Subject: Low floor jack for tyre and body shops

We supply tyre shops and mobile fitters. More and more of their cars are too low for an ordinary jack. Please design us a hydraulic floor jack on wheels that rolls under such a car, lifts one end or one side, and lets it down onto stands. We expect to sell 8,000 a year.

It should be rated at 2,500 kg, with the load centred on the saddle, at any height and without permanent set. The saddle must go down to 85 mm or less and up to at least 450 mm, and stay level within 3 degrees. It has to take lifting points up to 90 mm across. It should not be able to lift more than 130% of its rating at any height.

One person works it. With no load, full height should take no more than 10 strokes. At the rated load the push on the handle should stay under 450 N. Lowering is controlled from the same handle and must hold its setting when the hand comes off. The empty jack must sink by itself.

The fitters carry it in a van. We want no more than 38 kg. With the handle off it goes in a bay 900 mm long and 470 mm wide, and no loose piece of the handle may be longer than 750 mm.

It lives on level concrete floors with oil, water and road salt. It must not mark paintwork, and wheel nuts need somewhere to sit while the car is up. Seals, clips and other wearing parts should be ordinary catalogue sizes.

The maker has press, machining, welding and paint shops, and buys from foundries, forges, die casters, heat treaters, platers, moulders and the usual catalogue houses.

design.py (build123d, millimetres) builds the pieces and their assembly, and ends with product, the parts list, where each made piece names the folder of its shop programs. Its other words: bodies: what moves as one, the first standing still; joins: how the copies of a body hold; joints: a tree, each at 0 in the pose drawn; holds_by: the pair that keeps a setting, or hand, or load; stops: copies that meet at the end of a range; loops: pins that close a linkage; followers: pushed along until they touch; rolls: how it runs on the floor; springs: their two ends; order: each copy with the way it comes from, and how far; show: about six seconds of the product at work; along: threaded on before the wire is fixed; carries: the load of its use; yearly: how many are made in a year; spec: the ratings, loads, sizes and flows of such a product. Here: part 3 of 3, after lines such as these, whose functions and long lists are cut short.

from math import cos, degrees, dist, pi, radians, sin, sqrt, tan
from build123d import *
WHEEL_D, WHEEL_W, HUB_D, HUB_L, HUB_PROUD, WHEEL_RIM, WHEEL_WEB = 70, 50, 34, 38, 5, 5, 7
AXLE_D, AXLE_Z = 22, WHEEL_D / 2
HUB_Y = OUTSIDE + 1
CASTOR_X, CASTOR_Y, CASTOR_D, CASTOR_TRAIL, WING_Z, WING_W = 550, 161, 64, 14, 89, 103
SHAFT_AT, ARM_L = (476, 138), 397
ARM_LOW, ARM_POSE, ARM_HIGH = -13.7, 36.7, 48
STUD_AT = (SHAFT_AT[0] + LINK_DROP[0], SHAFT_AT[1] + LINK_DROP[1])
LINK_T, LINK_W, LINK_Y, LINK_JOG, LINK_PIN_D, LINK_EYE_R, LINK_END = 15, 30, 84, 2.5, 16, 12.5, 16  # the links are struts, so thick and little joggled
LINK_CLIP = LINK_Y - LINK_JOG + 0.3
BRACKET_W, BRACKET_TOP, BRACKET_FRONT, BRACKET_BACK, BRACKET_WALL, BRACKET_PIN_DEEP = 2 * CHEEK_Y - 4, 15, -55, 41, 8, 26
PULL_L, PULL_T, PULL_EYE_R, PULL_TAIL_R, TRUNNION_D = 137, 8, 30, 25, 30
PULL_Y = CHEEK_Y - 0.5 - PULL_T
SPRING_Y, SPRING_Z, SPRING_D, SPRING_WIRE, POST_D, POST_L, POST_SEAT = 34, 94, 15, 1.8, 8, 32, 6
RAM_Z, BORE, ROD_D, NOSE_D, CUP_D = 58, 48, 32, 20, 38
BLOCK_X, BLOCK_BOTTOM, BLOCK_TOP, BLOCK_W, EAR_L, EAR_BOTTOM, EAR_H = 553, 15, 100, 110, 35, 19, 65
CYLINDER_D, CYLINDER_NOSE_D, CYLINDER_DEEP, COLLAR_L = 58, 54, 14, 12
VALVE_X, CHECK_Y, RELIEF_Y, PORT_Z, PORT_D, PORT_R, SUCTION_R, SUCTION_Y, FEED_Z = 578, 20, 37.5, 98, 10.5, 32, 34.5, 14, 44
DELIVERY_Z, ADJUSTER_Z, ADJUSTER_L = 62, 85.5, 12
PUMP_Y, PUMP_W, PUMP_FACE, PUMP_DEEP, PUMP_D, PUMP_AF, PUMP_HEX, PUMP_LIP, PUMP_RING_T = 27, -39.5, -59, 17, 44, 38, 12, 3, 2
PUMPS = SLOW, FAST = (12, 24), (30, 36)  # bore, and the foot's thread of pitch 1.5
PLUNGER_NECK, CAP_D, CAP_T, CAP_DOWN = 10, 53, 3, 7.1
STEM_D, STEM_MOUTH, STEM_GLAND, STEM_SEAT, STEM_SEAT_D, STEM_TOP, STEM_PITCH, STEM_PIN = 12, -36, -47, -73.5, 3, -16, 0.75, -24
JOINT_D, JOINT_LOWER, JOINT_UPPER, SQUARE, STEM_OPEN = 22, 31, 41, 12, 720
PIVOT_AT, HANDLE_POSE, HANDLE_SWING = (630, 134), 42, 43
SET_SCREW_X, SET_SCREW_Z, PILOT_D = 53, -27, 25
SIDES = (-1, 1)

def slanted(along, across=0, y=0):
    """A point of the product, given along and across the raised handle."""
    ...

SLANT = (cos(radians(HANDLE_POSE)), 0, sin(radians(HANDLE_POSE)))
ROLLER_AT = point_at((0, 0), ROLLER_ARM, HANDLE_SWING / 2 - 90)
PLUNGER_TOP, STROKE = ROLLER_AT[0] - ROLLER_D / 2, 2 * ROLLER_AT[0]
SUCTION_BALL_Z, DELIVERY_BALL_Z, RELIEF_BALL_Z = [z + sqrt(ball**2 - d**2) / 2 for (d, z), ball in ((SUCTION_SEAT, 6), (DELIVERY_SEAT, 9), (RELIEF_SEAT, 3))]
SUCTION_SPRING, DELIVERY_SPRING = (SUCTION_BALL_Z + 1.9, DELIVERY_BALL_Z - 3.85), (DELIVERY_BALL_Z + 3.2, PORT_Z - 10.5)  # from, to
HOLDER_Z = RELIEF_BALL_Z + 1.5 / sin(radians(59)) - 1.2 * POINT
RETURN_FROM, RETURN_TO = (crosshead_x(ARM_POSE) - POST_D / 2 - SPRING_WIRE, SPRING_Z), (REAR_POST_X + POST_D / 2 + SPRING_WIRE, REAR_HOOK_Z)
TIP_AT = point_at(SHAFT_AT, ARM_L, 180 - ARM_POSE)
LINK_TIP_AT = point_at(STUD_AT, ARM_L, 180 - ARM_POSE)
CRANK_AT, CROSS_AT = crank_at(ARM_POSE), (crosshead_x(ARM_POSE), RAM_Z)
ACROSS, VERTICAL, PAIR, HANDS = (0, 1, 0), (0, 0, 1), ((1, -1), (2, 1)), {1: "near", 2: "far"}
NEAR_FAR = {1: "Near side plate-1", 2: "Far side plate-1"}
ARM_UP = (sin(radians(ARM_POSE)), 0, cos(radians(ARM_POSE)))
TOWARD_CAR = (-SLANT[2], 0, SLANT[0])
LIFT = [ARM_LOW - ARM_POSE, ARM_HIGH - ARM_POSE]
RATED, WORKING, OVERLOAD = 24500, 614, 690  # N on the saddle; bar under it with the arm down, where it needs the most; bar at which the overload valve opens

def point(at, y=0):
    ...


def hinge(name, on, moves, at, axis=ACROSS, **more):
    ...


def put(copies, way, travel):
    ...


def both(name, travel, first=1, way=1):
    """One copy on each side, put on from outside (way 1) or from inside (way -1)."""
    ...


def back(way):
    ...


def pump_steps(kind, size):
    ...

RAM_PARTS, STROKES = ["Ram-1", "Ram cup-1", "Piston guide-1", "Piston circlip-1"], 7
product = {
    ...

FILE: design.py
    "joins": [
        *[[NEAR_FAR[i], other, "weld"] for i in HANDS for other in ("Front axle-1", "Cross strap-1", f"Thrust lug-{i}", f"Shaft boss-{i}", f"Pivot boss-{i}", f"{HANDS[i].title()} castor bracket-1")],
        *[[f"Arm cheek-{i}", other, "weld"] for i in HANDS for other in ("Arm deck-1", "Arm belly-1", "Pivot tube-1", f"Arm pin-{i}")],
        *[[f"Crank plate-{i}", other, "weld"] for i in HANDS for other in ("Arm deck-1", "Pivot tube-1")],
        ["Arm deck-1", "Pivot tube-1", "weld"], ["Drive end-1", "Lower handle-1", "weld"], ["Handle spigot-1", "Upper handle-1", "weld"],
        *[[f"Spring post-{i}", "Crosshead-1", "press"] for i in HANDS], *[[f"Clinch nut-{i}", "Tray-1", "press"] for i in (1, 2, 3, 4)],
        *[[f"Spring post-{i + 2}", "Valve block-1", "press"] for i in HANDS], ["Rod bush-1", "Top nut-1", "press"],
        *[[f"Crank pin-{i}", f"{plate}-{i}", "press"] for i in HANDS for plate in ("Arm cheek", "Crank plate")],
        ["Handle guard-1", "Lower handle-1", "press"], ["End plug-1", "Upper handle-1", "press"], ["Fill plug-1", "Reservoir-1", "press"],
        *[[f"Suction strainer-{i}", "Valve block-1", "press"] for i in HANDS],
        *[["Stem pin-1", other, "press"] for other in ("Release stem-1", "Joint lower hub-1")],
        ["Saddle pad-1", "Saddle-1", "rests"], *[[f"Shaft circlip-{i}", "Arm shaft-1", "snap"] for i in HANDS]],

    "joints": [
        hinge("lift", "frame", "arm", point(SHAFT_AT), range=LIFT, holds_by="load"),  # the oil shut in behind the ram holds it; the 305 ml of ISO VG 22 are not drawn
        hinge("level", "arm", "bracket", point(TIP_AT)),
        hinge("swivel", "bracket", "saddle", [TIP_AT[0], 0, TIP_AT[1] + BRACKET_TOP], VERTICAL),
        {"name": "ram", "type": "slide", "on": "frame", "moves": "ram", "at": point(CROSS_AT), "axis": [-1, 0, 0]},
        hinge("pump", "frame", "yoke", point(PIVOT_AT), range=[0, HANDLE_SWING], holds_by="hand"),  # let go, the pump springs bring it back to the cross bar
        hinge("roller", "yoke", "roller", slanted(*ROLLER_AT)),
        *[{"name": f"{kind} stroke", "type": "slide", "on": "frame", "moves": f"{kind} plunger", "at": slanted(PLUNGER_TOP, PUMP_W, s * PUMP_Y), "axis": SLANT, "range": [-STROKE, 0]}
          for kind, s in (("slow", -1), ("fast", 1))],
        {"name": "release", "type": "screw", "on": "frame", "moves": "stem", "at": slanted(STEM_GLAND), "axis": SLANT, "pitch": STEM_PITCH, "range": [0, STEM_OPEN]},
        hinge("twist", "yoke", "handle", slanted(SET_SCREW_X), SLANT),
        {"name": "square", "type": "slide", "on": "handle", "moves": "joint hub", "at": slanted(JOINT_UPPER - 5), "axis": SLANT},
        hinge("knuckle", "joint hub", "joint cross", slanted(0), TOWARD_CAR),
        # Spring and oil hold each ball on its seat; the range is its working lift, and no stop ends it
        *[{"name": f"{HANDS[i]} {valve}", "type": "slide", "on": "frame", "moves": f"{HANDS[i]} {valve} ball", "at": [VALVE_X, s * y, z], "axis": VERTICAL, "range": [0, lift], "holds_by": "load"}
          for i, s in PAIR for valve, y, z, lift in (("suction", CHECK_Y, SUCTION_BALL_Z, 2), ("delivery", CHECK_Y, DELIVERY_BALL_Z, 2), ("relief", RELIEF_Y, HOLDER_Z, 0.5))],
        *[joint for i, s in PAIR for joint in (
            hinge(f"{HANDS[i]} guide", "frame", f"{HANDS[i]} guide link", point(STUD_AT, s * (LINK_Y - LINK_T / 2))),
            hinge(f"{HANDS[i]} pull", "arm", f"{HANDS[i]} pull link", point(CRANK_AT, s * (PULL_Y + PULL_T / 2))),
            hinge(f"{HANDS[i]} wheel", "frame", f"{HANDS[i]} wheel", [0, s * (HUB_Y + HUB_L / 2), AXLE_Z]),
            hinge(f"{HANDS[i]} castor", "frame", f"{HANDS[i]} castor", [CASTOR_X, s * CASTOR_Y, WING_Z], VERTICAL),
            hinge(f"{HANDS[i]} castor wheel", f"{HANDS[i]} castor", f"{HANDS[i]} castor wheel", [CASTOR_X + CASTOR_TRAIL, s * CASTOR_Y, CASTOR_D / 2]))]],
    "loops": [
        *[{"between": [f"{HANDS[i]} guide link", "bracket"], "at": point(LINK_TIP_AT, s * (LINK_CLIP - LINK_T / 2)), "axis": ACROSS} for i, s in PAIR],
        *[{"between": [f"{HANDS[i]} pull link", "ram"], "at": point(CROSS_AT, s * (PULL_Y + PULL_T / 2)), "axis": ACROSS} for i, s in PAIR],
        *[{"between": ["joint cross", "stem"], "at": slanted(0, 0, s * 8), "axis": ACROSS} for s in SIDES]],
    "stops": [
        {"joint": "lift", "at": LIFT[0], "between": ["Ram-1", "Valve block-1"]}, {"joint": "lift", "at": LIFT[1], "between": ["Ram-1", "Top nut-1"]},
        {"joint": "pump", "at": 0, "between": ["Yoke-1", "Cross bar-1"]}, {"joint": "pump", "at": HANDLE_SWING, "between": ["Roller-1", "Slow plunger-1"]},
        *[{"joint": f"{kind.lower()} stroke", "at": -STROKE, "between": [f"{kind} plunger-1", "Valve block-1"]} for kind in ("Slow", "Fast")],
        {"joint": "release", "at": 0, "between": ["Release stem-1", "Valve block-1"]}, {"joint": "release", "at": STEM_OPEN, "between": ["Joint upper hub-1", "Drive end-1"]}],
    "followers": [{"joint": f"{kind.lower()} stroke", "between": [f"{kind} plunger-1", "Roller-1"], "toward": 1} for kind in ("Slow", "Fast")],
    "rolls": {"along": [1, 0, 0], "wheels": [[f"{HANDS[i]} {joint}", f"{name}-{i}"] for i in HANDS for joint, name in (("wheel", "Front wheel"), ("castor wheel", "Castor wheel"))]},
    "springs": [
        *[{"copy": f"{name} spring-{i}", "from": [f"{HANDS[i]} {name.lower()} ball", [VALVE_X, s * CHECK_Y, ends[0]]], "to": [above, [VALVE_X, s * CHECK_Y, ends[1]]]}
          for i, s in PAIR for name, ends, above in (("Suction", SUCTION_SPRING, f"{HANDS[i]} delivery ball"), ("Delivery", DELIVERY_SPRING, "frame"))],
        *[{"copy": f"Return spring-{i}", "from": ["ram", point(RETURN_FROM, s * SPRING_Y)], "to": ["frame", point(RETURN_TO, s * SPRING_Y)]} for i, s in PAIR],
        *[{"copy": f"{name} spring-1", "from": [f"{HANDS[i]} relief ball", [VALVE_X, s * RELIEF_Y, HOLDER_Z + 3]], "to": ["frame", [VALVE_X, s * RELIEF_Y, ADJUSTER_Z - ADJUSTER_L]]}
          for (i, s), name in zip(PAIR, ("Overload", "Changeover"))],
        *[{"copy": f"Pump spring-{i}", "from": [body, slanted(PLUNGER_TOP - CAP_DOWN, PUMP_W, s * PUMP_Y)], "to": ["frame", slanted(PUMP_FACE, PUMP_W, s * PUMP_Y)]}
          for (i, s), body in zip(PAIR, ("slow plunger", "fast plunger"))]],
    "order": [  # frame, arm and handle halves are powder coated after their welds and before anything else goes on
        {"put": ["Far side plate-1"]}, put("Front axle-1", (0, -1, 0), 80), put("Near side plate-1", (0, -1, 0), 80), put("Cross strap-1", (0, 0, -1), 20),
        *both("Thrust lug", 20, way=-1), *both("Shaft boss", 30), *both("Pivot boss", 30), put("Near castor bracket-1", (0, -1, 0), 60), put("Far castor bracket-1", ACROSS, 60),
        *both("Link stud", 50, way=-1), *both("Spring washer M16", 40, 3), *both("Nut M16", 40, 3), *both("Guide link", 25, way=-1), *both("Stud circlip", 15, way=-1),
        {"group": "slow pump", "steps": pump_steps("Slow", "Small")}, {"group": "fast pump", "steps": pump_steps("Fast", "Large")},
        {"group": "stem", "steps": [{"put": ["Release stem-1"]}, put("Small O-ring-2", SLANT, 40),
                                    put("Joint lower hub-1, Joint cross-1, Joint upper hub-1", SLANT, 30), put("Stem pin-1", ACROSS, 30)]},
        {"group": "cylinder", "steps": [{"put": ["Ram-1"]}, *[put(copy, (1, 0, 0), 30) for copy in RAM_PARTS[1:]], put("Cylinder-1", (-1, 0, 0), 250)]},
        {"group": "nut", "steps": [{"put": ["Top nut-1"]}, put("Rod O-ring-1", (-1, 0, 0), 30), put("Rod bush-1", (-1, 0, 0), 20), put("Reservoir O-ring-1", (1, 0, 0), 30)]},
        {"group": "unit", "steps": [
            {"put": ["Valve block-1"]},
            *[put(copies, VERTICAL, 90) for copies in (
                "Spring post-3, Spring post-4", "Suction ball-1, Suction ball-2, Relief ball-1, Relief ball-2", "Suction spring-1, Suction spring-2, Ball holder-1, Ball holder-2",
                "Delivery ball-1, Delivery ball-2, Overload spring-1, Changeover spring-1", "Delivery spring-1, Delivery spring-2, Adjusting screw-1, Adjusting screw-2",
                "Plug ring-1, Plug ring-2, Plug ring-3, Plug ring-4", "Valve plug-1, Valve plug-2, Valve plug-3, Valve plug-4")],
            *[put(copies, SLANT, 80) for copies in (
                "Slow pump ring-1, Fast pump ring-1", "@slow pump", "@fast pump", "Pump spring-1, Pump spring-2",
                "Spring cap-1, Spring cap-2", "Plunger circlip-1, Plunger circlip-2", "@stem")],
            *[put(copies, (-1, 0, 0), 180) for copies in (
                "Cylinder O-ring-1, Reservoir O-ring-2", "Cylinder back-up ring-1", "Suction strainer-1, Suction strainer-2", "@cylinder", "Reservoir-1", "@nut")],
            put("Fill plug-1", VERTICAL, 20)]},
        {"group": "crosshead", "steps": [{"put": ["Crosshead-1"]}, put("Spring post-1, Spring post-2", VERTICAL, 30), *both("Pull link", 20)]},
        {"group": "bracket", "steps": [{"put": ["Saddle bracket-1"]}, *both("Arm pin", 35)]},
        {"group": "arm", "steps": [
            {"put": ["Pivot tube-1"]}, *both("Crank plate", 60), put("Arm cheek-1", (0, -1, 0), 40), put("@bracket", ACROSS, 20), put("Arm cheek-2", ACROSS, 40),
            put("Arm deck-1", ARM_UP, 40), put("Arm belly-1", back(ARM_UP), 30),
            put("@crosshead", (0, 0, -1), 100), *both("Crank pin", 30, way=-1), *both("Crank circlip", 15),
            put("Grease nipple-1", (cos(radians(110 - ARM_POSE)), 0, sin(radians(110 - ARM_POSE))), 20)]},
        {"group": "works", "steps": [{"put": ["@arm"]}, put("@unit", (1, 0, 0), 300), put("Split pin-1", VERTICAL, 55)]},
        {"put": ["@works"], "path": [[-50, 0, 65], [0, 0, 400]]},  # the crank pins pass in front of the studs; the block is pushed back against its lugs, then bolted
        *[put(f"{name}-{2 * i - 1}, {name}-{2 * i}", (0, s, 0), 130) for i, s in PAIR for name in ("Spring washer M14", "Block bolt")],
        put("Arm shaft-1", (0, -1, 0), 240), *both("Shaft circlip", 20), put("Link pin-1", (0, -1, 0), 180), *both("Link circlip", 15),
        put("Return spring-1, Return spring-2", VERTICAL, 15),
        {"group": "yoke", "steps": [{"put": ["Yoke-1"]}, put("Roller-1", back(TOWARD_CAR), 40), put("Roller pin-1", ACROSS, 150), *both("Roller circlip", 15)]},
        put("@yoke", SLANT, 120), *both("Spring washer M18", 20), *both("Pivot bolt", 50),
        put("Cross bar-1", (-SLANT[0], 0, SLANT[2]), 60), *both("Spring washer M8", 20), *both("Bar bolt", 30),
        {"group": "tray", "steps": [{"put": ["Tray-1"]}, *[put(f"Clinch nut-{2 * i - 1}, Clinch nut-{2 * i}", (0, -s, 0), 4) for i, s in PAIR]]},
        put("@tray", VERTICAL, 40), *[put(f"Tray screw-{2 * i - 1}, Tray screw-{2 * i}", (0, s, 0), 25) for i, s in PAIR],
        *both("Front wheel", 60), *both("Wheel washer", 30), *both("Wheel circlip", 30),
        *[put(f"Castor head-{i}, Castor fork-{i}, Castor wheel-{i}, Castor axle-{i}", (0, 0, -1), 60) for i in HANDS],
        put("Spring washer M16-1, Spring washer M16-2", VERTICAL, 35), put("Nut M16-1, Nut M16-2", VERTICAL, 35),
        put("Saddle-1", VERTICAL, 30), put("Saddle screw-1", VERTICAL, 40), put("Saddle pad-1", VERTICAL, 30),
        {"group": "lower handle", "steps": [{"put": ["Lower handle-1"]}, put("Drive end-1", back(SLANT), 30), put("Handle guard-1", SLANT, 460)]},
        {"group": "upper handle", "steps": [{"put": ["Upper handle-1"]}, put("Handle spigot-1", back(SLANT), 60), put("Snap button-1", back(SLANT), 110), put("End plug-1", SLANT, 30)]},
        put("@lower handle", SLANT, 110), put("Spring washer M8-3", back(TOWARD_CAR), 10), put("Handle screw-1", back(TOWARD_CAR), 25), put("@upper handle", SLANT, 110)],
    "show": [
        {"move": {"release": 360}, "seconds": 0.4}, {"move": {"lift": LIFT[0]}, "seconds": 1}, {"move": {"release": 0}, "seconds": 0.4},
        *[step for n in range(1, STROKES + 1) for step in (
            {"move": {"pump": HANDLE_SWING, "lift": LIFT[0] + (LIFT[1] - LIFT[0]) * n / STROKES}, "seconds": 0.35}, {"move": {"pump": 0}, "seconds": 0.25})]],
    "carries": [{"on": ["Saddle pad-1"], "newtons": RATED}],
    "spec": {
        "size": [1530, 395, 920], "grams": 38000,
        "work": [{"drive": "pump", "by": "arm", "out": "slow stroke", "travel": 30, "newtons": round(WORKING / 10 * pi / 4 * SLOW[0] ** 2)}],
        "loads": [{"joint": "pump", "newtons": 400}, {"in": "Cylinder-1", "bar": OVERLOAD}, {"in": "Slow pump body-1", "bar": OVERLOAD}],
        "flows": [{"of": "oil", "bar": OVERLOAD, "in": [BLOCK_X, 0, RAM_Z], "out": [BLOCK_X - COLLAR_L - 5, 0, RAM_Z + PORT_R], "open": {"release": STEM_OPEN}, "shut": {"release": 0}, "bore": 1}]},
}
